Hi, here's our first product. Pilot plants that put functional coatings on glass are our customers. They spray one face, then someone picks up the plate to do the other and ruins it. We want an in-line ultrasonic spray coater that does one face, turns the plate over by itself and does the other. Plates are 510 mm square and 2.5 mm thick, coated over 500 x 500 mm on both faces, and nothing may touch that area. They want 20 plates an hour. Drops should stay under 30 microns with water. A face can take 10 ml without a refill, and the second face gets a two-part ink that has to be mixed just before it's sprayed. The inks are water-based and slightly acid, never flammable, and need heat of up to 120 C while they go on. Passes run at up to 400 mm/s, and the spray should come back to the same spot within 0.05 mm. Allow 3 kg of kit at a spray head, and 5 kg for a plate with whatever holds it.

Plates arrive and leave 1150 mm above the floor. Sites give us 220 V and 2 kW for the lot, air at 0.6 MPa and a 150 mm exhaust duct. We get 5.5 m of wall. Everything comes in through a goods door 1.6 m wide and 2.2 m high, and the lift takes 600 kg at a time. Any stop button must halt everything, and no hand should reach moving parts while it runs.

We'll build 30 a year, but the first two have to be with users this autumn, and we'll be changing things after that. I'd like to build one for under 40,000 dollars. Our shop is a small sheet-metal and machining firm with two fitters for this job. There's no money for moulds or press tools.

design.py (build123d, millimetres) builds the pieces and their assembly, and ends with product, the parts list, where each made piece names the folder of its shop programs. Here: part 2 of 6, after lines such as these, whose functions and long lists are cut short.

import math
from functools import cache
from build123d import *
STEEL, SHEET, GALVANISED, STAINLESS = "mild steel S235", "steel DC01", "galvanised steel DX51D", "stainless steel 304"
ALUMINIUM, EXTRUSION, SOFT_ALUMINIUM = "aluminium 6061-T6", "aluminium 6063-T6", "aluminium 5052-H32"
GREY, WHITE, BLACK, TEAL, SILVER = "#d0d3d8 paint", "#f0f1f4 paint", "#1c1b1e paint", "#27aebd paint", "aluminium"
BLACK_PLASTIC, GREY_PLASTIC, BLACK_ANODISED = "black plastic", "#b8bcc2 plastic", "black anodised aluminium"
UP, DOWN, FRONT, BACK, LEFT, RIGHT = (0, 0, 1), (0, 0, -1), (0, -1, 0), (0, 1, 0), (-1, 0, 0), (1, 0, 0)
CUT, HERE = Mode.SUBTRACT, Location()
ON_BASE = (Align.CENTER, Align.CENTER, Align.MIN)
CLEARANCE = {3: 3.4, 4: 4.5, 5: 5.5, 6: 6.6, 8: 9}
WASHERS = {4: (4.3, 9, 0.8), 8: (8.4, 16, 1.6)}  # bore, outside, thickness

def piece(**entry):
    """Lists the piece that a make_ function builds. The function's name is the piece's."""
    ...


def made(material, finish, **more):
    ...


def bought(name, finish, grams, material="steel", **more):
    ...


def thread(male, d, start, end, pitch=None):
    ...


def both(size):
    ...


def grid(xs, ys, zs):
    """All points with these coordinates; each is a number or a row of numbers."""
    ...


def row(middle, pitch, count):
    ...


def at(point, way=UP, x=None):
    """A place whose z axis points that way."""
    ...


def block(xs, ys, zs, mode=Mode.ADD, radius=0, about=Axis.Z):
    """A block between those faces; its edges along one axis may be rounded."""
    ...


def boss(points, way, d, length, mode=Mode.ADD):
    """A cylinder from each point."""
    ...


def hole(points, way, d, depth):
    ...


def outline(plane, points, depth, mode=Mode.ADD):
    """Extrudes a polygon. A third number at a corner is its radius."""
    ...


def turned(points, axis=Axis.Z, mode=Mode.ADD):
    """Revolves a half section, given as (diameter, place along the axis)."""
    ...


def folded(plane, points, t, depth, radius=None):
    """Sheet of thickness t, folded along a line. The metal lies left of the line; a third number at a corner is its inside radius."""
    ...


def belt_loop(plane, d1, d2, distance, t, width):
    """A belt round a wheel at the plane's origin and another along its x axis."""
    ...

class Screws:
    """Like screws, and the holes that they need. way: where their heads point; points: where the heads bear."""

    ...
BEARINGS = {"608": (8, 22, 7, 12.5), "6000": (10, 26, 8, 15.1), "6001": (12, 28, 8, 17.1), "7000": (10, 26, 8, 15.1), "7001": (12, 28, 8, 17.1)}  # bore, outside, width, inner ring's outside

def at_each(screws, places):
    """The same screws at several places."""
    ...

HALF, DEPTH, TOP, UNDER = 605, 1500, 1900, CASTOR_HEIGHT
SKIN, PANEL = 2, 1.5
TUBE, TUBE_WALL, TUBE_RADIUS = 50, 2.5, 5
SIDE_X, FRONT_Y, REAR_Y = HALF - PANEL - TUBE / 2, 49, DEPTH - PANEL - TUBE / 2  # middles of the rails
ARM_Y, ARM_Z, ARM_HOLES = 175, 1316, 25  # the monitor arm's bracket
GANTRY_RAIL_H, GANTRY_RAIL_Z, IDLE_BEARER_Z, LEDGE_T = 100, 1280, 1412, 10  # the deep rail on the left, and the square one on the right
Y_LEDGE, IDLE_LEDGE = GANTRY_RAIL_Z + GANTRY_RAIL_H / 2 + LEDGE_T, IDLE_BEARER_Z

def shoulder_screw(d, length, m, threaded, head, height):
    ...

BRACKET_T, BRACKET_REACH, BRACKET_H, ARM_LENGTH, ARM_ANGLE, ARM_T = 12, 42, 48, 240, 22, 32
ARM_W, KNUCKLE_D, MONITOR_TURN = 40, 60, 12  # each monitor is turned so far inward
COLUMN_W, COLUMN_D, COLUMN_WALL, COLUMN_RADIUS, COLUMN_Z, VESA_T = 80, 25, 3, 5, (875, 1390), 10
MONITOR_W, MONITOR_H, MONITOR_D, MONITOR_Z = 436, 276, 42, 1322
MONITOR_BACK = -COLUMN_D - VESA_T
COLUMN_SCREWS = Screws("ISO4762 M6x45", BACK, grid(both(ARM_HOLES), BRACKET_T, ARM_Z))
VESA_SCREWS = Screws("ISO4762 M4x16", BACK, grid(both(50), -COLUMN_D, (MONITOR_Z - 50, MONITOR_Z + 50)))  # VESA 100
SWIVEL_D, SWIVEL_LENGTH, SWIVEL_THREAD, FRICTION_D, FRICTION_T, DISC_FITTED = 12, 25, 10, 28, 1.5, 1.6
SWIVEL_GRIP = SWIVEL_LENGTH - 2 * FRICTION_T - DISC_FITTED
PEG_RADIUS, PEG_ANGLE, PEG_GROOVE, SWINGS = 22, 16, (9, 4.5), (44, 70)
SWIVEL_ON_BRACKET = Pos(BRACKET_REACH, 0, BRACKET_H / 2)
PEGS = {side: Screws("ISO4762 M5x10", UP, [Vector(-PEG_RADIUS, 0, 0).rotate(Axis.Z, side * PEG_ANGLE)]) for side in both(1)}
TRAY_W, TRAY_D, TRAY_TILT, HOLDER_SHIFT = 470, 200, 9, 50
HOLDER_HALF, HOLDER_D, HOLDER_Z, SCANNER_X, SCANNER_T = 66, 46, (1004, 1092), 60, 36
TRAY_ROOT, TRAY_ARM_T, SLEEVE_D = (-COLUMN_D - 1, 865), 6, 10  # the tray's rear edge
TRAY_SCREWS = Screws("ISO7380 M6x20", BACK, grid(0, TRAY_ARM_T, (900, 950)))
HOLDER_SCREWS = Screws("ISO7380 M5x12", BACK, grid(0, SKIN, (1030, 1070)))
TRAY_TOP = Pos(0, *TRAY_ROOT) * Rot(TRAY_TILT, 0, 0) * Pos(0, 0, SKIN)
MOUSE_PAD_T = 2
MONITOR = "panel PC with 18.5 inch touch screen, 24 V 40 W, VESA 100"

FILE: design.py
@made(ALUMINIUM, WHITE)
def make_arm_bracket():
    with BuildPart() as bracket:
        outline(Plane.XY.offset(-BRACKET_H / 2), [(0, -40), (BRACKET_T, -40, 3), (BRACKET_T, -14, 5.5), (BRACKET_REACH + 14, -14, 13), (BRACKET_REACH + 14, 14, 13), (BRACKET_T, 14, 5.5), (BRACKET_T, 40, 3), (0, 40)], BRACKET_H)
        hole(grid(0, both(ARM_HOLES), 0), RIGHT, CLEARANCE[6], BRACKET_T)
        Screws(f"ISO7379 M{SWIVEL_THREAD}x16", UP, [SWIVEL_ON_BRACKET.position]).tap()
        for peg in PEGS.values():
            peg.moved(SWIVEL_ON_BRACKET).tap()
    return bracket.part


@made(ALUMINIUM, WHITE)
def make_monitor_arm():
    with BuildPart() as arm:
        knuckles = grid((0, ARM_LENGTH), 0, 0)
        with BuildSketch() as plan:
            with Locations((ARM_LENGTH / 2, 0)):
                Rectangle(ARM_LENGTH, ARM_W)
            with Locations(*knuckles):
                Circle(KNUCKLE_D / 2)
            fillet([v for v in plan.vertices() if abs(abs(v.Y) - ARM_W / 2) < 0.01], 20)
        extrude(amount=ARM_T)
        with BuildSketch():
            for centre, way, swing in zip(knuckles, (180, 0), SWINGS):
                SlotArc(CenterArc(centre, PEG_RADIUS, way - swing, 2 * swing, mode=Mode.PRIVATE), PEG_GROOVE[0])
        extrude(amount=PEG_GROOVE[1], mode=CUT)
        hole(knuckles, UP, SWIVEL_D + 0.1, ARM_T)
        hole(grid((0, ARM_LENGTH), 0, SWIVEL_GRIP), UP, FRICTION_D + 1, ARM_T)
    return arm.part


@bought(f"shoulder screw {SWIVEL_D} x {SWIVEL_LENGTH}, M{SWIVEL_THREAD}", "blackened steel", 46, threads=[thread(True, SWIVEL_THREAD, (0, 0, 0), (0, 0, -16))])
def make_swivel_pin():
    return shoulder_screw(SWIVEL_D, SWIVEL_LENGTH, SWIVEL_THREAD, 16, 18, 9)


@bought("thrust washer 12 x 28 x 1.5, bronze with a PTFE lining", "bronze", 6, "phosphor bronze")
def make_friction_washer():
    with BuildPart() as washer:
        turned([(SWIVEL_D + 0.2, 0), (FRICTION_D, 0), (FRICTION_D, FRICTION_T), (SWIVEL_D + 0.2, FRICTION_T)])
    return washer.part


@bought("disc spring DIN 2093 A 25, 25 x 12.2 x 1.5, free height 2.05", "blackened steel", 4.4, "spring steel")
def make_disc_spring():  # it is pressed 0.45, and drawn as a flat ring of its fitted height
    with BuildPart() as spring:
        turned([(SWIVEL_D + 0.2, 0), (25, 0), (25, DISC_FITTED), (SWIVEL_D + 0.2, DISC_FITTED)])
    return spring.part


@made(EXTRUSION, WHITE)
def make_monitor_column():
    with BuildPart() as column:
        block(both(COLUMN_W / 2), (-COLUMN_D, 0), COLUMN_Z, radius=COLUMN_RADIUS)
        block(both(COLUMN_W / 2 - COLUMN_WALL), (COLUMN_WALL - COLUMN_D, -COLUMN_WALL), COLUMN_Z, CUT, radius=COLUMN_RADIUS - COLUMN_WALL)
        COLUMN_SCREWS.clear()
        hole(COLUMN_SCREWS.under(BRACKET_T), FRONT, SLEEVE_D + 0.2, COLUMN_WALL)
        TRAY_SCREWS.rivet_holes(TRAY_ARM_T, COLUMN_WALL)
        HOLDER_SCREWS.rivet_holes(SKIN, COLUMN_WALL)
    return column.part


@bought("spacer sleeve 10 x 6.4 x 22, steel", "zinc steel", 8)
def make_column_sleeve():  # the bracket's screws clamp through it, and don't crush the column
    length = COLUMN_D - COLUMN_WALL
    with BuildPart() as sleeve:
        turned([(6.4, 0), (SLEEVE_D, 0), (SLEEVE_D, length), (6.4, length)])
    return sleeve.part


@made(ALUMINIUM, WHITE)
def make_monitor_plate():
    with BuildPart() as plate:
        block(both(62), (MONITOR_BACK, -COLUMN_D), (MONITOR_Z - 62, MONITOR_Z + 62), radius=8, about=Axis.Y)
        COLUMN_SCREWS.tap(50)
        VESA_SCREWS.clear()
    return plate.part


def screen(room, mode=Mode.ADD):
    half = MONITOR_H / 2 - 27 + room
    block(both(MONITOR_W / 2 - 25 + room), (MONITOR_BACK - MONITOR_D, MONITOR_BACK - MONITOR_D + 2), (MONITOR_Z - half, MONITOR_Z + half), mode)


@bought(MONITOR, BLACK_PLASTIC, 3800, "aluminium", threads=VESA_SCREWS.threads(VESA_T, 20))
def make_monitor():
    with BuildPart() as monitor:
        block(both(MONITOR_W / 2), (MONITOR_BACK - MONITOR_D, MONITOR_BACK), (MONITOR_Z - MONITOR_H / 2, MONITOR_Z + MONITOR_H / 2), radius=16, about=Axis.Y)
        chamfer(monitor.edges().group_by(Axis.Y)[-1], 10)
        screen(1.5, CUT)
        VESA_SCREWS.tap(20)
    return monitor.part


@bought(MONITOR, "#17487a plastic", 400, "glass")
def make_monitor_screen():
    with BuildPart() as glass:
        screen(0)
    return glass.part


def under_tray(forward, up=0):
    """y and z of a point, from the rear edge of the tray's underside."""
    return tuple((TRAY_TOP * Pos(0, -forward, up - SKIN)).position)[1:]


@made(SHEET, WHITE)
def make_keyboard_tray():
    with BuildPart() as shelf:
        folded(Plane.YZ.offset(-TRAY_W / 2), [under_tray(TRAY_D, 16), under_tray(TRAY_D), TRAY_ROOT, (TRAY_ROOT[0], TRAY_ROOT[1] + 20)], SKIN, TRAY_W)
    return shelf.part


@made(STEEL, WHITE)
def make_tray_arm():
    heel = under_tray(TRAY_ROOT[0] / math.cos(math.radians(TRAY_TILT)))
    with BuildPart() as arm:
        folded(Plane.YZ.offset(-30), [(0, 970), heel, under_tray(TRAY_D - 30)], TRAY_ARM_T, 60)
        TRAY_SCREWS.clear()
    return arm.part


@made(SHEET, BLACK)
def make_scanner_holder():
    with BuildPart() as holder:
        low, top = HOLDER_Z
        folded(Plane.YZ.offset(-HOLDER_HALF), [(0, top), (0, low), (HOLDER_D, low), (HOLDER_D, low + 18)], SKIN, 2 * HOLDER_HALF)
        for x in both(22):
            block((x - 10, x + 10), (0, SKIN), (top - 18, top + 18), CUT, radius=8, about=Axis.Y)
        at_each(HOLDER_SCREWS, [Pos(x, 0, 0) for x in both(HOLDER_SHIFT)]).clear()  # for a left and a right arm
    return holder.part


@bought("cordless hand-held barcode scanner", BLACK_PLASTIC, 190, "ABS")
def make_scanner():
    """It stands on the foot of its grip, and looks along x."""
    with BuildPart() as scanner:
        outline(Plane.XZ.offset(-SCANNER_T / 2), [(-18, 0), (26, 0), (26, 14, 6), (12, 26, 8), (10, 140, 14), (52, 166, 6), (58, 196, 6), (-20, 196, 16), (-20, 140, 12), (-16, 120, 12)], SCANNER_T)
        block((10, 20), both(7), (112, 140), radius=3, about=Axis.Y)  # trigger
    return scanner.part


@bought("compact USB keyboard", BLACK_PLASTIC, 420, "ABS")
def make_keyboard():
    with BuildPart() as keyboard:
        block(both(165), (0, 135), (0, 16), radius=6)
        with Locations((0, 67, 16)):
            with GridLocations(19.5, 20, 16, 6):
                Box(16, 16, 5, align=ON_BASE)
    return keyboard.part


@bought("mouse pad 120 x 180 x 2, self-adhesive", "black rubber", 40, "rubber")
def make_mouse_pad():
    with BuildPart() as pad:
        block(both(60), (-17, 163), (-MOUSE_PAD_T, 0), radius=8)
    return pad.part


@bought("USB mouse", BLACK_PLASTIC, 90, "ABS")
def make_mouse():
    with BuildPart() as mouse:
        block(both(31), (0, 110), (0, 32), radius=28)
        fillet(mouse.edges().group_by(Axis.Z)[-1], 20)
    return mouse.part


# ======================================================================== screw modules
# A module lies along x on z = 0. The screw's shoulder is at x = 0, and the motor beyond it.
class Guide:
    """A profile rail and its carriage, by the catalogue."""

    def __init__(self, width, height, pitch, screw, sink, top, gap, block_width, block_length, holes, deep):
        self.width, self.height, self.pitch, self.screw, self.sink = width, height, pitch, screw, sink
        self.top, self.gap, self.block_width, self.block_length, self.holes, self.deep = top, gap, block_width, block_length, holes, deep

    def rail_screws(self, length):
        places = row(0, self.pitch, int((length - 12) // self.pitch) + 1)
        return Screws(f"ISO4762 M{self.screw}x{8 * self.screw - 16}", UP, grid(places, 0, self.height - self.sink))

    def block_screws(self):
        return Screws(f"ISO4762 M{self.screw}x{4 * self.screw - 4}", UP, grid(both(self.holes / 2), both(self.holes / 2), self.top + self.flange))

    def block_threads(self):
        return self.block_screws().threads(self.flange, self.flange + self.deep)

    @property
    def flange(self):
        """Thickness of what is screwed onto the carriage."""
        return 3 * self.screw - 4

    def section(self, length, play, mode):
        w, h = self.width / 2 + play, self.height
        half = [(w, -play), (w, 0.45 * h), (w - h / 8, 0.58 * h), (w - h / 8, 0.68 * h), (w, 0.8 * h), (w, h + play)]
        outline(Plane.YZ.offset(-length / 2), half + [(-y, z) for y, z in half[::-1]], length, mode)

    def rail(self, length):
        with BuildPart() as rail:
            self.section(length, 0, Mode.ADD)
            self.rail_screws(length).clear(sunk=self.sink)
        return rail.part

    def carriage(self):
        with BuildPart() as carriage:
            block(both(self.block_length / 2 - 8), both(self.block_width / 2), (self.gap, self.top))
            block(both(self.block_length / 2), both(self.block_width / 2 - 0.5), (self.gap, self.top - 1))
            self.section(self.block_length, 0.1, CUT)
            self.block_screws().tap(self.flange + self.deep)
        return carriage.part


GUIDE_15 = Guide(width=15, height=15, pitch=60, screw=4, sink=5.3, top=28, gap=4.3, block_width=34, block_length=61.4, holes=26, deep=5)
GUIDE_12 = Guide(width=12, height=8, pitch=25, screw=3, sink=4.5, top=13, gap=3, block_width=27, block_length=45.4, holes=20, deep=3.5)
SERVO_SIDE, SERVO_PILOT, SERVO_SHAFT, SERVO_SHAFT_LENGTH, SERVO_FLANGE = 60, 50, 14, 30, 8  # 60 mm servo flange
SERVO_HOLES = 70 / 2 / math.sqrt(2)  # four holes on a 70 mm circle
BLOCK_STEP, TAIL_BLOCK, COVER_T, NUT_FLANGE, LOCK_NUT, SPIGOT, SHIM = 14, 16, 1.5, 10, 8, 1, 0.5
COUPLING_D, COUPLING_HUB, CLAMP_OFFSET, BUFFER_STUD = 32, 13, 10, 6  # a hub's clamp screw lies so far off the axis


def drilled_seat(d, depth):
    """A blind hole along z, with the drill's point."""
    with BuildPart() as seat:
        turned([(0, 0), (d, 0), (d, depth), (0, depth + 0.3 * d)])
    return seat.part


def buffer_studs(places):
    return Screws(f"ISO4026 M4x{BUFFER_STUD}", Plane(places[0]).z_dir, [place.position for place in places])


class Module:
    """Sizes and pieces of an enclosed ball screw module. Past each end of the stroke it has a limit sensor, room to brake (over), and two buffers."""

    def __init__(self, stroke, over, buffer, width, wall, floor, guide, carriages, d, lead, nut, slider, fixed, tail, drive, mount, feet, load):
        self.stroke, self.over, self.width, self.floor, self.guide, self.d, self.lead = stroke, over, width, floor, guide, d, lead
        self.buffer_d, self.buffer_length = buffer  # it is squeezed by over a third before the nut's screws would meet the fixed block
        self.nut_d, self.nut_length, self.flange_d, self.flange_flat, nut_circle, nut_screw = nut
        self.slider_length, self.fixed, self.tail, self.drive, self.mount = slider, fixed, tail, drive, mount
        self.journal, self.seat, self.bearing_width, self.rim = BEARINGS[fixed]
        self.inside = width / 2 - wall
        self.deck = floor + guide.top
        self.axis = self.deck + self.flange_flat / 2 + 2
        self.lid = self.axis + self.flange_flat / 2 + 4
        self.top = self.lid + 9
        self.pair = -2 * self.bearing_width  # the far face of the fixed bearings
        self.back = self.pair - SHIM - SPIGOT
        self.nut_end = self.back - LOCK_NUT - 1
        self.coupling_at, self.coupling_length = self.nut_end - 2, mount - 20
        self.home = BLOCK_STEP + self.buffer_length + over + slider / 2  # the slider's middle at the motor end of the stroke
        self.length = 2 * self.home - BLOCK_STEP + stroke
        self.end = self.length + TAIL_BLOCK
        self.nut_wall = self.nut_length - NUT_FLANGE + 1
        self.wing = self.inside - 11
        self.rail_length = self.length - 64
        self.rail_place = Pos(self.length - 4 - self.rail_length / 2, 0, floor)
        self.carriage_places = [Pos(x, 0, floor) for x in carriages]  # what moves is drawn with the slider's middle at x = 0
        self.motor_face = self.back - mount
        self.rail_screws = guide.rail_screws(self.rail_length).moved(self.rail_place)
        self.carriage_screws = at_each(guide.block_screws(), self.carriage_places)
        corner = nut_circle / 2 / math.sqrt(2)
        self.nut_screws = Screws(f"ISO4762 M{nut_screw}x20", LEFT, grid(-slider / 2 - NUT_FLANGE, both(corner), (self.axis - corner, self.axis + corner)))
        self.fixed_screws = Screws("ISO10642 M5x16", DOWN, grid(5, both(14), 0))
        self.tail_screws = Screws("ISO10642 M5x16", DOWN, grid(self.length + TAIL_BLOCK / 2, both(16), 0))
        self.cover_screws = Screws("ISO7380 M3x6", UP, grid((BLOCK_STEP / 2, self.length + TAIL_BLOCK / 2), both(self.wing - 6), self.lid + COVER_T))
        self.motor_screws = self.servo_screws(f"ISO4762 M5x{mount + 16}", LEFT, self.motor_face - SERVO_FLANGE)
        sides = both(self.inside - 1 - self.buffer_d / 2)
        self.buffers = [[at(p, way) for p in grid(x, sides, self.axis)] for x, way in ((BLOCK_STEP, RIGHT), (self.length, LEFT))]
        self.sensor_places = [Pos(x, -width / 2, self.axis - 6) for x in (self.home - over / 4, self.home + 36, self.home + stroke + over / 4)]  # limit, home, limit
        self.sensor_screws = Screws("ISO4762 M3x10", FRONT, [p.position + Vector(0, -SENSOR_T, 0) for p in self.sensor_places])
        self.magnet_place = at((0, 1 - self.inside, self.axis - 6), BACK)
        self.feet = grid(feet, both(self.inside - 9), 0)  # tapped M5 from below
        self.load = grid(load, both(self.inside - 6), self.top)  # tapped M5 in the slider's wings

    def servo_screws(self, name, way, x, y=0):
        return Screws(name, way, grid(x, (y - SERVO_HOLES, y + SERVO_HOLES), (self.axis - SERVO_HOLES, self.axis + SERVO_HOLES)))

    def on_axis(self, x, way=RIGHT, y=0):
        return at((x, y, self.axis), way, UP)

    def channel(self):
        w, i, h = self.width / 2, self.inside, self.lid - 3
        with BuildPart() as channel:
            outline(Plane.YZ.offset(self.back), [(-w, 0), (w, 0), (w, h, 1), (i, h, 1), (i, self.floor, 1), (-i, self.floor, 1), (-i, h, 1), (-w, h, 1)], self.end - self.back)
            self.rail_screws.tap(30)
            self.fixed_screws.clear()
            self.tail_screws.clear()
            self.sensor_screws.tap(15)
            hole(self.feet, UP, 5, self.floor)
        return channel.part

    def block_section(self, x, length, top):
        i = self.inside - 0.1
        outline(Plane.YZ.offset(x), [(-i, self.floor, 2), (i, self.floor, 2), (i, top, 2), (-i, top, 2)], length)

    def buffer(self):
        d, length = self.buffer_d, self.buffer_length
        with BuildPart() as buffer:
            turned([(0, -BUFFER_STUD), (4, -BUFFER_STUD), (4, 0), (d, 0), (d, length - 1), (d - 2, length), (0, length)])
        return buffer.part

    def shim(self):
        with BuildPart() as shim:
            turned([(self.seat - 4, 0), (self.seat - 0.1, 0), (self.seat - 0.1, SHIM), (self.seat - 4, SHIM)])
        return shim.part

    def fixed_block(self):
        with BuildPart() as housing:
            self.block_section(self.back, -self.back, self.axis + SERVO_SIDE / 2)
            self.block_section(0, BLOCK_STEP, self.lid)
            hole((self.back, 0, self.axis), RIGHT, self.seat, -self.back)
            hole((0, 0, self.axis), RIGHT, self.seat - 4, BLOCK_STEP)
            self.motor_screws.tap()
            self.fixed_screws.tap()
            self.cover_screws.tap()
            buffer_studs(self.buffers[0]).tap()
        return housing.part

    def tail_block(self):
        with BuildPart() as housing:
            self.block_section(self.length, TAIL_BLOCK, self.lid)
            _, outside, width, _ = BEARINGS[self.tail]
            hole((self.length, 0, self.axis), RIGHT, outside, width + 0.3)  # the outer ring floats
            hole((self.length, 0, self.axis), RIGHT, outside - 4, width + 3)
            self.tail_screws.tap()
            self.cover_screws.tap()
            buffer_studs(self.buffers[1]).tap()
        return housing.part

    def slider(self):
        half = self.slider_length / 2
        with BuildPart() as slider:
            block(both(half), both(self.inside - 1), (self.deck, self.top))
            block(both(half), both(self.wing), (self.lid - 2, self.top), CUT)  # the cover passes here
            block((self.nut_wall - half, half + 10), both(self.guide.block_width / 2 + 2), (self.deck + self.guide.flange, self.top), CUT, radius=6.5)
            hole((-half, 0, self.axis), RIGHT, self.nut_d + 0.1, self.nut_wall + 1)
            self.nut_screws.tap()
            self.carriage_screws.clear()
            Screws("ISO4762 M5x10", UP, self.load).tap()
            with Locations(self.magnet_place):
                add(drilled_seat(6.1, 3), mode=CUT)
        return slider.part

    def cover(self):
        with BuildPart() as cover:
            block((0.5, self.end), both(self.wing - 1), (self.lid, self.lid + COVER_T), radius=2)
            self.cover_screws.clear()
        return cover.part

    def spigot(self, length):
        """It centres the motor's side, and nips the outer rings of the fixed bearings through a shim, which is peeled to leave 0.02 under the flange."""
        boss((self.back, 0, self.axis), RIGHT, self.seat - 0.04, SPIGOT)
        hole((self.back + SPIGOT, 0, self.axis), LEFT, self.seat - 4, length + SPIGOT)

    def motor_mount(self):
        half = SERVO_SIDE / 2
        with BuildPart() as mount:
            block((self.motor_face, self.back), both(half), (self.axis - half, self.axis + half), radius=3, about=Axis.X)
            self.spigot(self.mount)
            hole((self.motor_face, 0, self.axis), RIGHT, 38, self.mount - 8)
            hole((self.motor_face, 0, self.axis), RIGHT, SERVO_PILOT + 0.04, 3.5)
            self.motor_screws.clear()
            hubs = (self.coupling_at - COUPLING_HUB / 2, self.coupling_at - self.coupling_length + COUPLING_HUB / 2)
            hole(grid(hubs, CLAMP_OFFSET, self.axis + half), DOWN, 10, half)  # the key reaches each clamp screw of the coupling
        return mount.part

    def ball_screw(self):
        nut_end, tail = self.nut_end, BEARINGS[self.tail]
        with BuildPart() as screw:
            turned([(0, nut_end - 18), (self.drive - 1, nut_end - 18), (self.drive, nut_end - 17.5), (self.drive, nut_end), (self.journal, nut_end), (self.journal, 0), (self.d, 0), (self.d, self.length),
                    (tail[0], self.length), (tail[0], self.length + tail[2] + 1), (tail[0] - 1, self.length + tail[2] + 1.5), (0, self.length + tail[2] + 1.5)])
        return screw.part

    def screw_threads(self):
        return [thread(True, self.journal, (0, 0, self.nut_end), (0, 0, self.pair + 1), 1)]

    def ball_nut(self):
        face = -self.slider_length / 2
        with BuildPart() as nut:
            boss((face, 0, self.axis), LEFT, self.flange_d, NUT_FLANGE)
            block((face - NUT_FLANGE, face), both(self.flange_d), (self.axis - self.flange_flat / 2, self.axis + self.flange_flat / 2), Mode.INTERSECT)
            boss((face, 0, self.axis), RIGHT, self.nut_d, self.nut_length - NUT_FLANGE)
            hole((face - NUT_FLANGE, 0, self.axis), RIGHT, self.d + 0.1, self.nut_length)
            self.nut_screws.clear(NUT_FLANGE)
        return nut.part

    def lock_nut(self):
        with BuildPart() as nut:
            turned([(self.journal, 0), (self.rim - 0.5, 0), (self.rim - 0.5, 1.5), (self.seat - 6, 1.5), (self.seat - 6, LOCK_NUT), (self.journal, LOCK_NUT)])
            for side in both(1):
                block((side * (self.seat / 2 - 4.5), side * self.seat), both(self.seat), (2, LOCK_NUT), CUT)
        return nut.part

    def coupling(self):
        length, d, hub = self.coupling_length, COUPLING_D, COUPLING_HUB
        with BuildPart() as coupling:
            turned([(self.drive, 0), (d, 0), (d, hub), (26, hub), (26, length - hub), (d, length - hub), (d, length), (SERVO_SHAFT, length), (SERVO_SHAFT, 17), (self.drive, 17)])
        return coupling.part


SENSOR_T = 6
XY = Module(stroke=600, over=12, buffer=(12, 28), width=86, wall=5, floor=8, guide=GUIDE_15, carriages=(-13, 49), d=16, lead=10, nut=(28, 57, 48, 40, 38, 5), slider=160,
            fixed="7001", tail="6000", drive=10, mount=59, feet=(110, 430, 750), load=row(0, 48, 4))
ZM = Module(stroke=180, over=6, buffer=(8, 22), width=68, wall=4, floor=6, guide=GUIDE_12, carriages=(15.5,), d=12, lead=5, nut=(24, 40, 40, 30, 32, 4), slider=80,
            fixed="7000", tail="608", drive=8, mount=59, feet=(50, 190), load=both(28))
XY_GUIDE = f"profile rail and carriage 15, standard, {XY.rail_length:.0f} long, 11.4 kN"
Z_GUIDE = f"profile rail and carriage miniature 12, long, {ZM.rail_length:.0f} long, 3.72 kN"
XY_SCREW = f"ball screw and nut 16 x 10, thread {XY.length:.0f} long, 10.8 kN"
Z_SCREW = f"ball screw and nut 12 x 5, thread {ZM.length:.0f} long, 6 kN"
BUFFER_THREAD = [thread(True, 4, (0, 0, 0), (0, 0, -BUFFER_STUD))]


@made(EXTRUSION, SILVER)
def make_xy_channel():
    return XY.channel()


@made(ALUMINIUM, SILVER)
def make_xy_fixed_block():
    return XY.fixed_block()


@made(ALUMINIUM, SILVER)
def make_xy_tail_block():
    return XY.tail_block()


@made(ALUMINIUM, BLACK_ANODISED)
def make_xy_slider():
    return XY.slider()


@made(STAINLESS, "stainless steel")
def make_xy_cover():
    return XY.cover()


@made(ALUMINIUM, SILVER)
def make_y_motor_mount():
    return XY.motor_mount()


@bought(XY_GUIDE, "ground steel", 1145)
def make_xy_rail():
    return GUIDE_15.rail(XY.rail_length)


@bought(XY_GUIDE, "ground steel", 180, threads=GUIDE_15.block_threads())
def make_xy_carriage():
    return GUIDE_15.carriage()


@bought(XY_SCREW, "bright steel", 1300, threads=XY.screw_threads())
def make_xy_ball_screw():
    return XY.ball_screw()


@bought(XY_SCREW, "grey steel", 240)
def make_xy_ball_nut():
    return XY.ball_nut()


@bought("bearing lock nut M12 x 1", "blackened steel", 14, threads=[thread(False, 12, (0, 0, 0), (0, 0, LOCK_NUT), 1)])
def make_xy_lock_nut():
    return XY.lock_nut()


@bought("disc coupling 32 mm with clamp hubs, bores 10 and 14, 4 N m", SILVER, 60, "aluminium")
def make_y_coupling():
    return XY.coupling()


@made(EXTRUSION, SILVER)
def make_z_channel():
    return ZM.channel()


@made(ALUMINIUM, SILVER)
def make_z_fixed_block():
    return ZM.fixed_block()


@made(ALUMINIUM, SILVER)
def make_z_tail_block():
    return ZM.tail_block()


@made(ALUMINIUM, SILVER)
def make_z_slider():
    return ZM.slider()


@made(STAINLESS, "stainless steel")
def make_z_cover():
    return ZM.cover()


@made(ALUMINIUM, SILVER)
def make_z_motor_mount():
    return ZM.motor_mount()


@bought(Z_GUIDE, "ground steel", 172)
def make_z_rail():
    return GUIDE_12.rail(ZM.rail_length)


@bought(Z_GUIDE, "ground steel", 54, threads=GUIDE_12.block_threads())
def make_z_carriage():
    return GUIDE_12.carriage()


@bought(Z_SCREW, "bright steel", 300, threads=ZM.screw_threads())
def make_z_ball_screw():
    return ZM.ball_screw()


@bought(Z_SCREW, "grey steel", 130)
def make_z_ball_nut():
    return ZM.ball_nut()


@bought("bearing lock nut M10 x 1", "blackened steel", 11, threads=[thread(False, 10, (0, 0, 0), (0, 0, LOCK_NUT), 1)])
def make_z_lock_nut():
    return ZM.lock_nut()


@bought("disc coupling 32 mm with clamp hubs, bores 8 and 14, 4 N m", SILVER, 55, "aluminium")
def make_z_coupling():
    return ZM.coupling()


@bought("cellular polyurethane buffer 12 x 28 with stud M4", "black rubber", 3, "rubber", threads=BUFFER_THREAD)
def make_buffer():
    return XY.buffer()


@bought("cellular polyurethane buffer 8 x 22 with stud M4", "black rubber", 2, "rubber", threads=BUFFER_THREAD)
def make_z_buffer():
    return ZM.buffer()


@bought("laminated peel shim 24 x 28 x 0.5, in leaves of 0.025", "stainless steel", 0.6, "stainless steel")
def make_xy_shim():
    return XY.shim()


@bought("laminated peel shim 22 x 26 x 0.5, in leaves of 0.025", "stainless steel", 0.6, "stainless steel")
def make_z_shim():
    return ZM.shim()


@bought("magnetic limit sensor 24 V, PNP, with M8 plug", BLACK_PLASTIC, 8, "PBT")
def make_limit_sensor():
    with BuildPart() as sensor:
        block(both(13), (-SENSOR_T, 0), both(5), radius=1, about=Axis.Y)
        hole((0, 0, 0), FRONT, CLEARANCE[3], SENSOR_T)
    return sensor.part


@piece(bought="MAGNET 6x3")
def make_sensor_magnet():
    with BuildPart() as magnet:
        boss((0, 0, 0), UP, 6, 3)
    return magnet.part


# A servo's flange is on z = 0 and its shaft points up. The encoder's cap is a part of the same unit.
SERVO_400 = "AC servo motor 400 W 220 V, 1.27 N m, peak 3.8, 3000 rpm, 17-bit absolute encoder, 60 flange"
SERVO_200 = "AC servo motor 200 W 220 V, 0.64 N m, peak 1.9, 3000 rpm, 17-bit absolute encoder, 24 V brake, 60 flange"
SERVO_BRAKED = "AC servo motor 400 W 220 V, 1.27 N m, peak 3.8, 3000 rpm, 17-bit absolute encoder, 24 V brake, 60 flange"
SERVO_BODY, BRAKED_BODY, ENCODER_CAP = 88, 120, 24


def servo_section(z0, z1):
    half, notch = SERVO_SIDE / 2, SERVO_HOLES - 5.5
    corner = [(half, notch), (notch, notch, 4), (notch, half)]
    points = [(*tuple(Vector(p[:2]).rotate(Axis.Z, turn))[:2], *p[2:]) for turn in (0, 90, 180, 270) for p in corner]
    outline(Plane.XY.offset(z0), points, z1 - z0)


def servo_case(length):
    with BuildPart() as case:
        block(both(SERVO_SIDE / 2), both(SERVO_SIDE / 2), (-SERVO_FLANGE, 0), radius=4)
        servo_section(-length, -SERVO_FLANGE)
        boss((0, 0, 0), UP, SERVO_PILOT, 3)
        hole(grid(both(SERVO_HOLES), both(SERVO_HOLES), 0), DOWN, CLEARANCE[5], SERVO_FLANGE)
        hole((0, 0, 3), DOWN, SERVO_SHAFT + 0.1, 75)
        hole((0, 0, -14), DOWN, 30.1, 50.1)
    return case.part


def servo_rotor():
    with BuildPart() as rotor:
        turned([(0, -71), (SERVO_SHAFT, -71), (SERVO_SHAFT, -64.05), (30, -64.05), (30, -14.05), (SERVO_SHAFT, -14.05), (SERVO_SHAFT, SERVO_SHAFT_LENGTH - 0.5), (SERVO_SHAFT - 1, SERVO_SHAFT_LENGTH), (0, SERVO_SHAFT_LENGTH)])
    return rotor.part


def encoder_cap(length):
    with BuildPart() as cap:
        servo_section(-length - ENCODER_CAP, -length)
        block((-SERVO_SIDE / 2 - 10, -SERVO_SIDE / 2), both(14), (-length - 20, -length - 2), radius=2)  # sockets for power and encoder
    return cap.part


@bought(SERVO_400, SILVER, 900, "aluminium")
def make_servo_case():
    return servo_case(SERVO_BODY)


@bought(SERVO_400, "bright steel", 320)
def make_servo_rotor():
    return servo_rotor()


@bought(SERVO_400, BLACK_PLASTIC, 80, "PA6")
def make_servo_encoder():
    return encoder_cap(SERVO_BODY)


@bought(SERVO_200, SILVER, 950, "aluminium")
def make_z_servo_case():
    return servo_case(SERVO_BODY)


@bought(SERVO_200, "bright steel", 240)
def make_z_servo_rotor():
    return servo_rotor()


@bought(SERVO_200, BLACK_PLASTIC, 80, "PA6")
def make_z_servo_encoder():
    return encoder_cap(SERVO_BODY)


# The X motor lies folded back over its module, and drives 1:1 through an HTD 5M belt.
FOLD, BELT_PLATE_T, X_PULLEY_D, X_BELT_WIDTH, X_BELT_T = 80, 10, 30.7, 15, 2
BELT_FACE = XY.back - BELT_PLATE_T
BELT_SPAN = (-39, FOLD + 42)
BELT_PLATE_SCREWS = XY.servo_screws("ISO10642 M5x16", LEFT, BELT_FACE)
X_MOTOR_SCREWS = XY.servo_screws("ISO4762 M4x16", RIGHT, XY.back + SERVO_FLANGE + WASHERS[4][2], FOLD)  # the motor slides 0.75 each way on them, to tension the belt
BELT_COVER_DEPTH = 25

BELT_COVER_SCREWS = Screws("ISO4762 M4x30", LEFT, grid(BELT_FACE - BELT_COVER_DEPTH + 3, (BELT_SPAN[0] + 7, BELT_SPAN[1] - 7), XY.axis))


def belt_case(xs, inset, mode=Mode.ADD):
    block(xs, (BELT_SPAN[0] + 4 * inset, BELT_SPAN[1] - 4 * inset), (XY.axis - 31 + inset, XY.axis + 31 - inset), mode, radius=5, about=Axis.X)


@made(ALUMINIUM, BLACK_ANODISED)
def make_belt_plate():
    with BuildPart() as plate:
        belt_case((BELT_FACE, XY.back), 0)
        XY.spigot(BELT_PLATE_T)
        hole((XY.back, FOLD, XY.axis), LEFT, SERVO_PILOT + 2, 3.5)
        hole((XY.back, FOLD, XY.axis), LEFT, 40, BELT_PLATE_T)
        BELT_PLATE_SCREWS.clear()
        X_MOTOR_SCREWS.tap(20)
        BELT_COVER_SCREWS.tap(40)
    return plate.part


@made("PA12", BLACK_PLASTIC)
def make_belt_cover():
    with BuildPart() as cover:
        belt_case((BELT_FACE - BELT_COVER_DEPTH, BELT_FACE), 0)
        belt_case((BELT_FACE - BELT_COVER_DEPTH + 2.5, BELT_FACE), 3.5, CUT)
        BELT_COVER_SCREWS.clear(sunk=3)
    return cover.part


def timing_pulley(d, width, bore, hub=0):  # the teeth are drawn as their tip circle, and a belt as a plain band on it
    with BuildPart() as pulley:
        turned([(bore, 0), (d + 6, 0), (d + 6, 1), (d, 1), (d, width + 2), (d + 6, width + 2), (d + 6, width + 3), (bore, width + 3)])
        if hub:
            boss((0, 0, width + 3), UP, bore + 20, hub)
            hole((0, 0, 0), UP, bore, width + 3 + hub)
    return pulley.part


@bought("timing pulley HTD 5M, 20 teeth, 15 mm belt, keyless clamp bush 10", SILVER, 40, "aluminium")
def make_screw_pulley():
    return timing_pulley(X_PULLEY_D, X_BELT_WIDTH, XY.drive)


@bought("timing pulley HTD 5M, 20 teeth, 15 mm belt, keyless clamp bush 14", SILVER, 36, "aluminium")
def make_motor_pulley():
    return timing_pulley(X_PULLEY_D, X_BELT_WIDTH, SERVO_SHAFT)


@bought("timing belt HTD 5M, 15 wide, endless, 260 long, 52 teeth", "black rubber", 15, "rubber")
def make_x_belt():
    with BuildPart() as belt:
        belt_loop(Plane((BELT_FACE - 17.5, 0, XY.axis), x_dir=BACK, z_dir=RIGHT), X_PULLEY_D, X_PULLEY_D, FOLD, X_BELT_T, X_BELT_WIDTH)
    return belt.part


# ======================================================================== drag chains
# A link's eyes are at x = 0 and its pins one pitch further on. The stops that keep it from bending back, or tighter than R 65, lie inside its pivots and aren't drawn
LINK_PITCH, LINK_H, LINK_W, CHEEK, LINK_PIN, LINK_PLAY, CROSSBAR, CROSSBAR_T = 40, 34, 50, 5, 12, 0.1, 15, 2.5
BEND_PIVOTS, BACK_BEND = 5, 1  # so many pivots share the half turn; the play of a straight pivot, in degrees
LINK_TURN = 180 / BEND_PIVOTS
CHAIN_RISE = sum(LINK_PITCH * math.sin(math.radians(LINK_TURN * k)) for k in range(BEND_PIVOTS))  # from the lower run to the upper
CHAIN_SEAT, CHAIN_FOOT, CHAIN_FOOT_T = LINK_H / 2 + 1, (26, 52), 3  # an end bracket's underside below its pivot, and its foot behind it
CHAIN_END_SCREWS = Screws("ISO7380 M4x12", UP, grid(40, both(10), CHAIN_FOOT_T - CHAIN_SEAT))
DRAG_CHAIN = f"plastic drag chain, 29 x 40 inside, {LINK_H} x {LINK_W} outside, pitch {LINK_PITCH}, R 65, with end brackets"
CHEEK_IN, CHEEK_LAP, CHEEK_OUT = LINK_W / 2 - CHEEK, (LINK_W - CHEEK) / 2, LINK_W / 2


def chain_eyes(d):
    for side in both(1):
        boss((0, side * (CHEEK_LAP + LINK_PLAY), 0), (0, side, 0), d, CHEEK / 2 - LINK_PLAY)
    hole((0, -CHEEK_OUT, 0), BACK, LINK_PIN + 2 * LINK_PLAY, LINK_W)


def chain_pins(x):
    for side in both(1):
        boss((x, side * CHEEK_IN, 0), (0, side, 0), LINK_H, CHEEK / 2)
        boss((x, side * CHEEK_IN, 0), (0, side, 0), LINK_PIN, CHEEK)


@bought(DRAG_CHAIN, BLACK_PLASTIC, 22, "PA6-GF30")
def make_chain_link():
    r, lap = LINK_H / 2, LINK_H / 2 + 0.5
    with BuildPart() as link:
        for side in both(1):
            block((0, LINK_PITCH - lap), (side * (CHEEK_LAP + LINK_PLAY), side * CHEEK_OUT), both(r))
            block((lap, LINK_PITCH - lap), (side * CHEEK_IN, side * CHEEK_OUT), both(r))
            block((lap, LINK_PITCH), (side * CHEEK_IN, side * CHEEK_LAP), both(r))
            block((lap, lap + CROSSBAR), both(CHEEK_IN), (side * r, side * (r - CROSSBAR_T)))
        chain_eyes(LINK_H)
        chain_pins(LINK_PITCH)
    return link.part


def chain_bracket(near, far):
    """Two ears that lie between those distances from the middle, on a foot."""
    (toe, heel), neck = CHAIN_FOOT, LINK_PIN / 2 + 2
    for y in (far, -near):
        outline(Plane.XZ.offset(-y), [(0, -neck), (toe - 4, -neck), (toe, -CHAIN_SEAT), (heel, -CHAIN_SEAT), (heel, 0), (toe, neck), (0, neck)], far - near)
    block(CHAIN_FOOT, both(far), (-CHAIN_SEAT, CHAIN_FOOT_T - CHAIN_SEAT))
    CHAIN_END_SCREWS.clear()


@bought(DRAG_CHAIN, BLACK_PLASTIC, 14, "PA6-GF30")
def make_chain_fixed_end():
    with BuildPart() as end:
        chain_bracket(CHEEK_IN, CHEEK_LAP)
        chain_pins(0)
    return end.part


@bought(DRAG_CHAIN, BLACK_PLASTIC, 12, "PA6-GF30")
def make_chain_moving_end():
    with BuildPart() as end:
        chain_bracket(CHEEK_LAP + LINK_PLAY, CHEEK_OUT)
        chain_eyes(LINK_PIN + 10)
    return end.part


class Chain:
    """A drag chain. Its lower run starts at its place's origin and goes along x, the way of its axis; the upper run comes back.
    flat: how many links lie in the lower run as drawn. lowest: the last link that never leaves the trough."""

    def __init__(self, place, links, flat, lowest):
        self.place, self.links, self.flat, self.lowest = place, links, flat, lowest
        self.places, pivot = [], Vector()
        for k in range(links):
            self.places.append(Location(pivot, (0, -self.slope(k), 0)))
            pivot = (self.places[-1] * Pos(LINK_PITCH, 0, 0)).position
        self.fixed_end, self.moving_end = Rot(0, 0, 180), Location(pivot, (0, 0, 180))

    def slope(self, k, travel=0):
        """Of link k, once the axis has gone so far. The bend goes half as far."""
        return min(max(LINK_TURN * (k + 1 - self.flat - travel / 2 / LINK_PITCH), 0), 180)

    def bend(self, k, travel=0):
        return self.slope(k, travel) - self.slope(k - 1, travel)

    def rolled(self, travel):
        """How far each pivot has turned. One pivot in each straight run is left out: it settles by itself, as the bend's height changes from link to link."""
        return {k: self.bend(k, travel) - self.bend(k) for k in range(self.links) if k not in (self.lowest, self.links - 2)}

    def screws(self, end):
        return CHAIN_END_SCREWS.moved(self.place * end)


# ======================================================================== gantry, drawn at the rear end of Y, with X in the middle and Z raised
Y_X, IDLE_X, BEAM_Y, BEAM_Z, BEAM_T, BEAM_H = -492, 520, 955, 1500, 25, 80  # BEAM_Y: the beam's front face
BEAM_MID, BEAM_UNDER = BEAM_Y + BEAM_T / 2, BEAM_Z - BEAM_H / 2
ADAPTER_T, ADAPTER_HALF, ADAPTER_SHIFT, Z_SHOULDER = 10, 56, 24, 1602  # the adapter stands so far off the middle of the X slider, toward the motor
Z_BACK = BEAM_Y - XY.top - ADAPTER_T
Y_PLACE = at((Y_X, BEAM_MID + XY.home, Y_LEDGE), UP, FRONT)
X_PLACE = at((ADAPTER_SHIFT - XY.home - XY.stroke / 2, BEAM_Y, BEAM_Z), FRONT, RIGHT)
Z_PLACE = at((0, Z_BACK, Z_SHOULDER), FRONT, DOWN)
IDLE_RAIL_PLACE = at((IDLE_X, BEAM_MID - XY.stroke / 2, IDLE_LEDGE), UP, FRONT)
IDLE_CARRIAGE_PLACE = at((IDLE_X, BEAM_MID, IDLE_LEDGE), UP, FRONT)
LEDGE_SPAN, LEDGE_SHOULDER, FOOT_HALF = (225, 1125), 2, XY.slider_length / 2
GUSSETS, GUSSET_W, GUSSET_H, GUSSET_T = row(880, 200, 6), 24, 56, 8  # the ribs under the left ledge
Y_FEET = Screws("ISO4762 M5x16", DOWN, [(x, y, -LEDGE_T) for x, y, _ in XY.feet]).moved(Y_PLACE)
X_FEET = Screws("ISO4762 M5x35", DOWN, [(x, y, -BEAM_T) for x, y, _ in XY.feet]).moved(X_PLACE)
Z_FEET = Screws("ISO10642 M5x16", DOWN, [(x, y, -ADAPTER_T) for x, y, _ in ZM.feet]).moved(Z_PLACE)
IDLE_RAIL_SCREWS = GUIDE_15.rail_screws(XY.rail_length).moved(IDLE_RAIL_PLACE)
IDLE_FOOT_SCREWS = GUIDE_15.block_screws().moved(IDLE_CARRIAGE_PLACE)
Y_FOOT_SCREWS = Screws("ISO4762 M5x30", UP, [(x + XY.home, y, z + 22) for x, y, z in XY.load[:2] + XY.load[-2:]]).moved(Y_PLACE)
BEAM_SCREWS = Screws("ISO4762 M8x100", UP, grid((Y_X - 18, Y_X + 18, IDLE_X - 26, IDLE_X + 26), BEAM_MID, BEAM_UNDER + BEAM_H))
DOWEL_D, DOWEL_SLIP, DOWEL_LENGTH = 6, 6.02, 24  # pressed into the beam, and a slip fit in the foot
DOWEL_DEPTH = DOWEL_LENGTH / 2 + 2
DOWEL_SLOT = (8, 6.04)  # the inner dowel stands in a slot that points at the outer one, and takes up the scatter of their distance
DOWELS = grid((Y_X - 32, Y_X + 32), BEAM_MID, BEAM_UNDER)  # they square the beam to the Y slider, and take its yaw
ADAPTER_SCREWS = Screws("ISO4762 M5x20", UP, [(x + XY.home + XY.stroke / 2, y, z + ADAPTER_T) for x, y, z in XY.load[:2] + XY.load[4:6]]).moved(X_PLACE)
HEAD_X, HEAD_DROP = {"left": -220, "right": 20}, {"left": 0, "right": 100}
CHAIN_Y, TROUGH_X, TROUGH_TOP = 1015, (-335, 400), BEAM_UNDER + BEAM_H + SKIN
X_CHAIN_PLACE, X_CHAIN_LINKS, X_CHAIN_FLAT = at((-277, CHAIN_Y, TROUGH_TOP + CHAIN_SEAT), UP, RIGHT), 21, {"left": 9, "right": 12}
X_CHAINS = {s: Chain(X_CHAIN_PLACE, X_CHAIN_LINKS, flat, 6) for s, flat in X_CHAIN_FLAT.items()}
Y_CHAIN_X, Y_TROUGH, Y_TROUGH_TOP = -567, (610, 1085), 1398
Y_CHAIN = Chain(at((Y_CHAIN_X, 1025, Y_TROUGH_TOP + CHAIN_SEAT), UP, FRONT), 15, 2, 0)
X_FIXED_SCREWS, Y_FIXED_SCREWS = (chain.screws(chain.fixed_end) for chain in (X_CHAINS["left"], Y_CHAIN))
X_MOVING_SCREWS, Y_MOVING_SCREWS = X_CHAINS["left"].screws(X_CHAINS["left"].moving_end).moved(Pos(-HEAD_X["left"], 0, 0)), Y_CHAIN.screws(Y_CHAIN.moving_end)
TROUGH_SCREWS = Screws("ISO7380 M4x10", UP, grid(row(55, 310, 3), BEAM_MID + 2, TROUGH_TOP))
X_CHAIN_ARM, Y_CHAIN_ARM, Y_CHAIN_ARM_T = (-72, -16), (BEAM_MID + 30, 1365), 3  # each chain's moving end lies on the side away from its bend
CHAIN_ARM_SCREWS = Screws("ISO7380 M4x10", BACK, grid(row(-36, 20, 2), Z_BACK + ADAPTER_T + SKIN, 1640))
Y_CHAIN_ARM_SCREWS = Screws("ISO7380 M4x12", LEFT, grid(Y_X - XY.width / 2 - Y_CHAIN_ARM_T, (Y_CHAIN_ARM[0] + 9, Y_CHAIN_ARM[0] + 29), BEAM_UNDER - 15))


def ledge(outer, shoulder, inner, top):
    """Its seat and shoulder are milled after welding, in one set-up with the other ledge's, and are masked from the powder."""
    block((outer, inner), LEDGE_SPAN, (top - LEDGE_T, top + LEDGE_SHOULDER), radius=5)
    block((shoulder, inner), (0, DEPTH), (top, top + LEDGE_SHOULDER), CUT)


@made(STEEL, GREY)
def make_y_ledge():
    with BuildPart() as plate:
        rail = TUBE / 2 - SIDE_X
        block((rail - 14, rail + GUSSET_W), (LEDGE_SPAN[0], GUSSETS[-1] + 15), (Y_LEDGE - LEDGE_T, Y_LEDGE + LEDGE_SHOULDER), radius=5)  # its tail runs on over the last ribs
        ledge(rail - 14, Y_X - XY.width / 2, Y_X + XY.width / 2, Y_LEDGE)
        Y_FEET.clear()
    return plate.part


@made(STEEL, GREY)
def make_idle_ledge():
    with BuildPart() as plate:
        ledge(SIDE_X - TUBE / 2, IDLE_X + GUIDE_15.width / 2, IDLE_X - 12, IDLE_LEDGE)
        IDLE_RAIL_SCREWS.tap(30)
    return plate.part


@made(STEEL, GREY)
def make_ledge_gusset():
    with BuildPart() as gusset:
        outline(Plane.XZ.offset(-GUSSET_T / 2), [(0, -5), (5, 0), (GUSSET_W, 0), (GUSSET_W, -GUSSET_H, 6), (0, -GUSSET_H)], GUSSET_T)
    return gusset.part


@made(ALUMINIUM, SILVER)
def make_y_foot():
    with BuildPart() as foot:
        block((Y_X - XY.width / 2, Y_X + XY.width / 2), (BEAM_MID - FOOT_HALF, BEAM_MID + FOOT_HALF), (Y_LEDGE + XY.top, BEAM_UNDER), radius=4)
        Y_FOOT_SCREWS.clear(sunk=8)
        BEAM_SCREWS.tap()
        hole(DOWELS[0], DOWN, DOWEL_SLIP, DOWEL_DEPTH)
        with BuildSketch(Plane(DOWELS[1])) as slot:
            SlotOverall(*DOWEL_SLOT)
        extrude(slot.sketch, amount=-DOWEL_DEPTH, mode=CUT)
        Y_CHAIN_ARM_SCREWS.tap()
    return foot.part


@piece(bought=f"ISO2338 {DOWEL_D}x{DOWEL_LENGTH}")
def make_beam_dowel():
    with BuildPart() as dowel:
        boss((0, 0, 0), UP, DOWEL_D, DOWEL_LENGTH)
        chamfer(dowel.edges().filter_by(GeomType.CIRCLE), 0.6)
    return dowel.part


@made(ALUMINIUM, SILVER)
def make_idle_foot():
    with BuildPart() as foot:
        block((IDLE_X - 38, IDLE_X + 38), (BEAM_MID - 28, BEAM_MID + 28), (IDLE_LEDGE + GUIDE_15.top, BEAM_UNDER), radius=4)
        IDLE_FOOT_SCREWS.clear(sunk=12)
        BEAM_SCREWS.tap(110)
    return foot.part


@made(ALUMINIUM, SILVER)
def make_beam():
    with BuildPart() as beam:
        block((Y_X - XY.width / 2, IDLE_X + 38), (BEAM_Y, BEAM_Y + BEAM_T), (BEAM_UNDER, BEAM_UNDER + BEAM_H))
        BEAM_SCREWS.clear()
        with Locations(*DOWELS):
            add(drilled_seat(DOWEL_D, DOWEL_DEPTH), mode=CUT)
        X_FEET.clear()
        TROUGH_SCREWS.tap()
    return beam.part


@made(SHEET, GREY)
def make_chain_trough():
    with BuildPart() as trough:
        floor = BEAM_UNDER + BEAM_H
        folded(Plane.YZ.offset(TROUGH_X[0]), [(BEAM_Y + 4, floor), (CHAIN_Y + 36, floor), (CHAIN_Y + 36, floor + 18)], SKIN, TROUGH_X[1] - TROUGH_X[0])
        TROUGH_SCREWS.clear()
        X_FIXED_SCREWS.rivet_holes(CHAIN_FOOT_T, SKIN)
    return trough.part


@made(SHEET, GREY)
def make_y_chain_trough():
    with BuildPart() as trough:
        inner, outer = Y_CHAIN_X + LINK_W / 2 - 5, Y_CHAIN_X - LINK_W / 2
        folded(Plane.XZ.offset(-Y_TROUGH[1]), [(inner, Y_LEDGE + LEDGE_SHOULDER), (inner, Y_TROUGH_TOP), (outer, Y_TROUGH_TOP)], SKIN, Y_TROUGH[1] - Y_TROUGH[0])
        Y_FIXED_SCREWS.rivet_holes(CHAIN_FOOT_T, SKIN)
    return trough.part


@made(SHEET, BLACK)
def make_x_chain_arm():
    with BuildPart() as arm:
        back, top = Z_BACK + ADAPTER_T, TROUGH_TOP + CHAIN_RISE
        folded(Plane.YZ.offset(X_CHAIN_ARM[0]), [(CHAIN_Y + 32, top), (back, top), (back, 1625)], SKIN, X_CHAIN_ARM[1] - X_CHAIN_ARM[0])
        CHAIN_ARM_SCREWS.clear()
        X_MOVING_SCREWS.rivet_holes(CHAIN_FOOT_T, SKIN)
    return arm.part


@made(SHEET, GREY)
def make_y_chain_arm():
    with BuildPart() as arm:
        (front, back), side, low, top = Y_CHAIN_ARM, Y_X - XY.width / 2, BEAM_UNDER - 26, Y_TROUGH_TOP + CHAIN_RISE
        folded(Plane.XZ.offset(-back), [(side, low), (side, top), (Y_CHAIN_X - LINK_W / 2, top)], Y_CHAIN_ARM_T, 40)
        outline(Plane.YZ.offset(side - Y_CHAIN_ARM_T), [(front, low), (back, low), (back, low + 60), (back - 40, low + 60), (back - 70, low + 34), (front, low + 34)], Y_CHAIN_ARM_T)
        Y_MOVING_SCREWS.rivet_holes(CHAIN_FOOT_T, Y_CHAIN_ARM_T)
        Y_CHAIN_ARM_SCREWS.clear()
    return arm.part


@made(ALUMINIUM, SILVER)
def make_z_adapter():
    with BuildPart() as plate:
        block(both(ADAPTER_HALF), (Z_BACK, Z_BACK + ADAPTER_T), (1275, 1655), radius=5, about=Axis.Y)
        ADAPTER_SCREWS.clear()
        Z_FEET.clear()
        CHAIN_ARM_SCREWS.tap(14)
    return plate.part


# ------------------------------------------------------------------------ spray head
HEAD_T, HEAD_BACK, NOZZLE_REACH, TIP_Z = 8, Z_BACK - ZM.top, 33, 1355
HEAD_FRONT = HEAD_BACK - HEAD_T
NOZZLE_Y, NOZZLE_D, CLAMP_SLIT = HEAD_FRONT - NOZZLE_REACH, 40, 2
NOZZLE_SEAT = NOZZLE_D + 0.04
CLAMP_Z = (TIP_Z + 51, TIP_Z + 69)
CLAMP_MID = sum(CLAMP_Z) / 2
HEAD_SCREWS = Screws("ISO4762 M5x16", UP, [(x + ZM.home, y, z + HEAD_T) for x, y, z in ZM.load]).moved(Z_PLACE)
CLAMP_SCREWS = Screws("ISO10642 M4x16", BACK, grid(both(17), HEAD_BACK, CLAMP_MID))
PINCH_SCREW = Screws("ISO4762 M4x20", RIGHT, [(10, NOZZLE_Y - NOZZLE_D / 2 - 11, CLAMP_MID)])
GAS_VALVE_Z = 1478
GAS_VALVE_SCREWS = Screws("ISO4762 M3x20", FRONT, grid(0, HEAD_FRONT - 14, (GAS_VALVE_Z - 10, GAS_VALVE_Z + 10)))
THROTTLE_AT, THROTTLE_D, THROTTLE_LENGTH = Vector(-48, HEAD_FRONT - 10, 1432), 20, 56  # the blue valve that sets the shaping gas
THROTTLE_SCREWS = Screws("ISO4762 M3x12", FRONT, grid(THROTTLE_AT.X + 14, HEAD_FRONT - 5, (THROTTLE_AT.Z - 10, THROTTLE_AT.Z + 10)))
MIXER_X, MIXER_W, MIXER_H, MIXER_T = ADAPTER_SHIFT + XY.load[-1][0], 68, 76, 22  # on the X slider's spare holes, in the booth that has two pumps
MIXER_BACK, MIXER_PORTS = Z_BACK + ADAPTER_T, row(0, 36, 2)
MIXER_SCREWS = Screws("ISO4762 M5x30", UP, [(x + XY.home + XY.stroke / 2, y, z + MIXER_T) for x, y, z in XY.load[-2:]]).moved(X_PLACE)


@made(ALUMINIUM, SILVER)
def make_head_plate():
    with BuildPart() as plate:
        block(both(33), (HEAD_FRONT, HEAD_BACK), (CLAMP_Z[0], Z_SHOULDER - ZM.home + 37), radius=3, about=Axis.Y)
        block((THROTTLE_AT.X - 6, 0), (HEAD_FRONT, HEAD_BACK), (CLAMP_Z[0], THROTTLE_AT.Z + 22), radius=3, about=Axis.Y)
        THROTTLE_SCREWS.tap(20)
        HEAD_SCREWS.clear()
        CLAMP_SCREWS.clear()
        GAS_VALVE_SCREWS.tap(30)
    return plate.part


@made(ALUMINIUM, SILVER)
def make_nozzle_clamp():
    with BuildPart() as clamp:
        half = NOZZLE_D / 2 + 5
        lug, nose = NOZZLE_Y - half + 2, NOZZLE_Y - half - 13
        outline(Plane.XY.offset(CLAMP_Z[0]), [(-half, HEAD_FRONT), (-half, lug, 9), (-10, lug, 3.5), (-10, nose, 2), (10, nose, 2), (10, lug, 3.5), (half, lug, 9), (half, HEAD_FRONT)], CLAMP_Z[1] - CLAMP_Z[0])
        hole((0, NOZZLE_Y, CLAMP_Z[0]), UP, NOZZLE_SEAT, 20)
        PINCH_SCREW.clear(10)
        PINCH_SCREW.tap(22)
        block(both(CLAMP_SLIT / 2), (nose, NOZZLE_Y), CLAMP_Z, CUT)
        CLAMP_SCREWS.tap()
    return clamp.part


@bought("miniature solenoid valve 2/2, 24 V 2 W, 6 mm push-in ports", "#b9a13a plastic", 60, "PBT")
def make_gas_valve():
    with BuildPart() as valve:
        block(both(11), (HEAD_FRONT - 14, HEAD_FRONT), (GAS_VALVE_Z - 16, GAS_VALVE_Z + 16), radius=2, about=Axis.Y)
        boss((0, HEAD_FRONT - 8, GAS_VALVE_Z + 16), UP, 15, 24)
        boss((-17, HEAD_FRONT - 8, GAS_VALVE_Z), RIGHT, 10, 34)
        hole((-17, HEAD_FRONT - 8, GAS_VALVE_Z), RIGHT, 4, 34)
        GAS_VALVE_SCREWS.clear()
    return valve.part


@bought("in-line flow control valve, 6 mm push-in ports, with needle and lock nut", "#2d62c4 plastic", 22, "PBT")
def make_gas_throttle():
    x, y, z = THROTTLE_AT
    half = THROTTLE_LENGTH / 2
    with BuildPart() as valve:
        boss((x, y, z - half), UP, 13, THROTTLE_LENGTH)
        boss((x, y, z + 6 - half), UP, THROTTLE_D, THROTTLE_LENGTH - 12)
        block((x, x + 19), (HEAD_FRONT - 5, HEAD_FRONT), (z - 15, z + 15), radius=3, about=Axis.Y)
        boss(THROTTLE_AT, FRONT, 8, 18)
        boss((x, y - 18, z), FRONT, 12, 6)  # the needle's knob
        hole((x, y, z - half), UP, 6, THROTTLE_LENGTH)
        THROTTLE_SCREWS.clear()
    return valve.part


@bought("static mixer in a PTFE block 68 x 76 x 22, two inlets and one outlet for 3.2 mm tube", "white plastic", 230, "PTFE")
def make_feed_mixer():
    y = MIXER_BACK - MIXER_T / 2
    with BuildPart() as mixer:
        block((MIXER_X - MIXER_W / 2, MIXER_X + MIXER_W / 2), (MIXER_BACK - MIXER_T, MIXER_BACK), (BEAM_Z - MIXER_H / 2, BEAM_Z + MIXER_H / 2), radius=3, about=Axis.Y)
        hole([(MIXER_X + x, y, BEAM_Z + MIXER_H / 2) for x in MIXER_PORTS], DOWN, 3.2, MIXER_H / 2)
        hole((MIXER_X + MIXER_W / 2, y, BEAM_Z), LEFT, 3.2, MIXER_W / 2 + MIXER_PORTS[1] + 2)
        MIXER_SCREWS.clear()
    return mixer.part


# The nozzle stands on its tip. It is a half-wave transducer: with these lengths it rings at 60 +- 0.6 kHz, with its node in the flange and a gain of 7. The next modes
# lie at 47 and 86 kHz. Two O-rings hold the flange. The rings' prestress of 30 MPa is 4.3 kN
TIP_D, STEP, NODE, NODE_T, NODE_D, RING_GAP, HORN_LENGTH = 3, 23, 28, 2, 26, 1.4, 57
STEM_D, CONE_LENGTH, STEM_RADIUS, HORN_FLATS_END = 6, 10, 2, NODE - 1
STUD_D, STACK_D, STACK_BORE, PIEZO_T, ELECTRODE_T, REAR_LENGTH, FLATS, FLAT_LENGTH, ROOT_RADIUS = 8, 16, 8.6, 2.5, 0.5, 11, 14, 5, 0.4
STACK = NODE + NODE_T
LAYERS = [STACK + k * (PIEZO_T + ELECTRODE_T) for k in range(3)]  # a ring and an electrode each, and then the rear mass
REAR_MASS, REAR_TOP = LAYERS[2], LAYERS[2] + REAR_LENGTH
ELECTRODES = [Location((0, 0, z + PIEZO_T), (0, 0, turn)) for z, turn in zip(LAYERS, both(25))]  # live, and earth
NOSE, CUP_TOP, CAP_ROOF, CAP_TOP, CAVITY, GAS_CAP_D = (12, 19), 42, 52, 70, 21, 36
SOCKET_AT, GAS_PORT_Z, GAS_MOUTH, GAS_FLOOR = (NOZZLE_D / 2, 0, 46.5), 9, 6.5, 6
ORIFICE, ORIFICE_LENGTH, FEED_BORE, CAP_BORE = 2, STEP, 3.5, 2.5  # the wide feed bore stays out of the stem
FEED_D, FEED_GROOVE_D, FEED_GROOVE, FEED_SEAT, FEED_SEAT_Z, FEED_LEAD_IN = 6.3, 5, (54, 55.4), 6.6, HORN_LENGTH + 1, 0.6  # two diameters set the feed ring's squeeze, 20 %
UNF, PORT_DEPTH = 25.4 / 28, 9
CAP_SCREWS = Screws("ISO4762 M3x35", UP, [Vector((NOZZLE_D + NODE_D) / 4, 0, CAP_TOP).rotate(Axis.Z, turn) for turn in (60, 180, 300)])


def spanner_flats(zs):
    for side in both(1):
        block((side * FLATS / 2, side * STACK_D), both(STACK_D), zs, CUT)


@made("titanium grade 5", "titanium", threads=[thread(True, STUD_D, (0, 0, REAR_MASS - 2), (0, 0, REAR_TOP + 1.5))])
def make_horn():
    low, high = FEED_GROOVE
    with BuildPart() as horn:
        turned([(ORIFICE, 0), (TIP_D, 0), (STEM_D, CONE_LENGTH), (STEM_D, STEP), (STACK_D, STEP), (STACK_D, NODE), (NODE_D, NODE), (NODE_D, STACK), (STUD_D, STACK), (STUD_D, REAR_TOP + 0.5), (FEED_D, REAR_TOP + 1.5),
                (FEED_D, low), (FEED_GROOVE_D, low), (FEED_GROOVE_D, high), (FEED_D, high), (FEED_D, HORN_LENGTH), (FEED_BORE, HORN_LENGTH), (FEED_BORE, ORIFICE_LENGTH), (ORIFICE, ORIFICE_LENGTH)])
        fillet(horn.edges().filter_by(GeomType.CIRCLE).sort_by_distance((STEM_D / 2, 0, STEP))[0], STEM_RADIUS)
        spanner_flats((STEP, HORN_FLATS_END))
    return horn.part


@bought("piezo ring PZT-4, 16 x 8.6 x 2.5, silvered", "#d9d2b0 plastic", 2.7, "ceramic")
def make_piezo_ring():
    with BuildPart() as ring:
        turned([(STACK_BORE, 0), (STACK_D, 0), (STACK_D, PIEZO_T), (STACK_BORE, PIEZO_T)])
    return ring.part


@bought("PTFE sleeve 8 x 0.25 wall, 5.5 long", "white plastic", 0.1, "PTFE")
def make_stack_sleeve():
    """It centres the rings and the electrodes, and insulates them from the stud. It sits on the radius at the stud's root."""
    with BuildPart() as sleeve:
        turned([(STUD_D + 0.05, 0), (STACK_BORE - 0.05, 0), (STACK_BORE - 0.05, 5.5), (STUD_D + 0.05, 5.5)])
    return sleeve.part


@made("copper", "nickel")
def make_electrode():
    with BuildPart() as electrode:
        boss((0, 0, 0), UP, STACK_D, ELECTRODE_T)
        block((0, 9.5), both(1.5), (0, ELECTRODE_T))  # solder tab
        hole((0, 0, 0), UP, STACK_BORE, ELECTRODE_T)
    return electrode.part


@made("titanium grade 2", "titanium", threads=[thread(False, STUD_D, (0, 0, REAR_MASS), (0, 0, REAR_TOP))])
def make_rear_mass():
    with BuildPart() as mass:
        turned([(STUD_D, REAR_MASS), (STACK_D, REAR_MASS), (STACK_D, REAR_TOP), (STUD_D, REAR_TOP)])
        spanner_flats((REAR_TOP - FLAT_LENGTH, REAR_TOP))
    return mass.part


@made(STAINLESS, "stainless steel", threads=[thread(True, 28, (0, 0, NOSE[0]), (0, 0, NOSE[1] - 2), 1)])
def make_nozzle_cup():
    with BuildPart() as cup:
        turned([(CAVITY, NOSE[0]), (27, NOSE[0]), (28, NOSE[0] + 0.5), (28, NOSE[1] - 2), (26.4, NOSE[1] - 2), (26.4, NOSE[1]), (NOZZLE_D, NOSE[1]), (NOZZLE_D, CUP_TOP),
                (NODE_D + 1.2, CUP_TOP), (NODE_D + 0.4, CUP_TOP - 0.4), (NODE_D + 0.4, NODE - RING_GAP), (CAVITY, NODE - RING_GAP)])
        CAP_SCREWS.tap()
    return cup.part
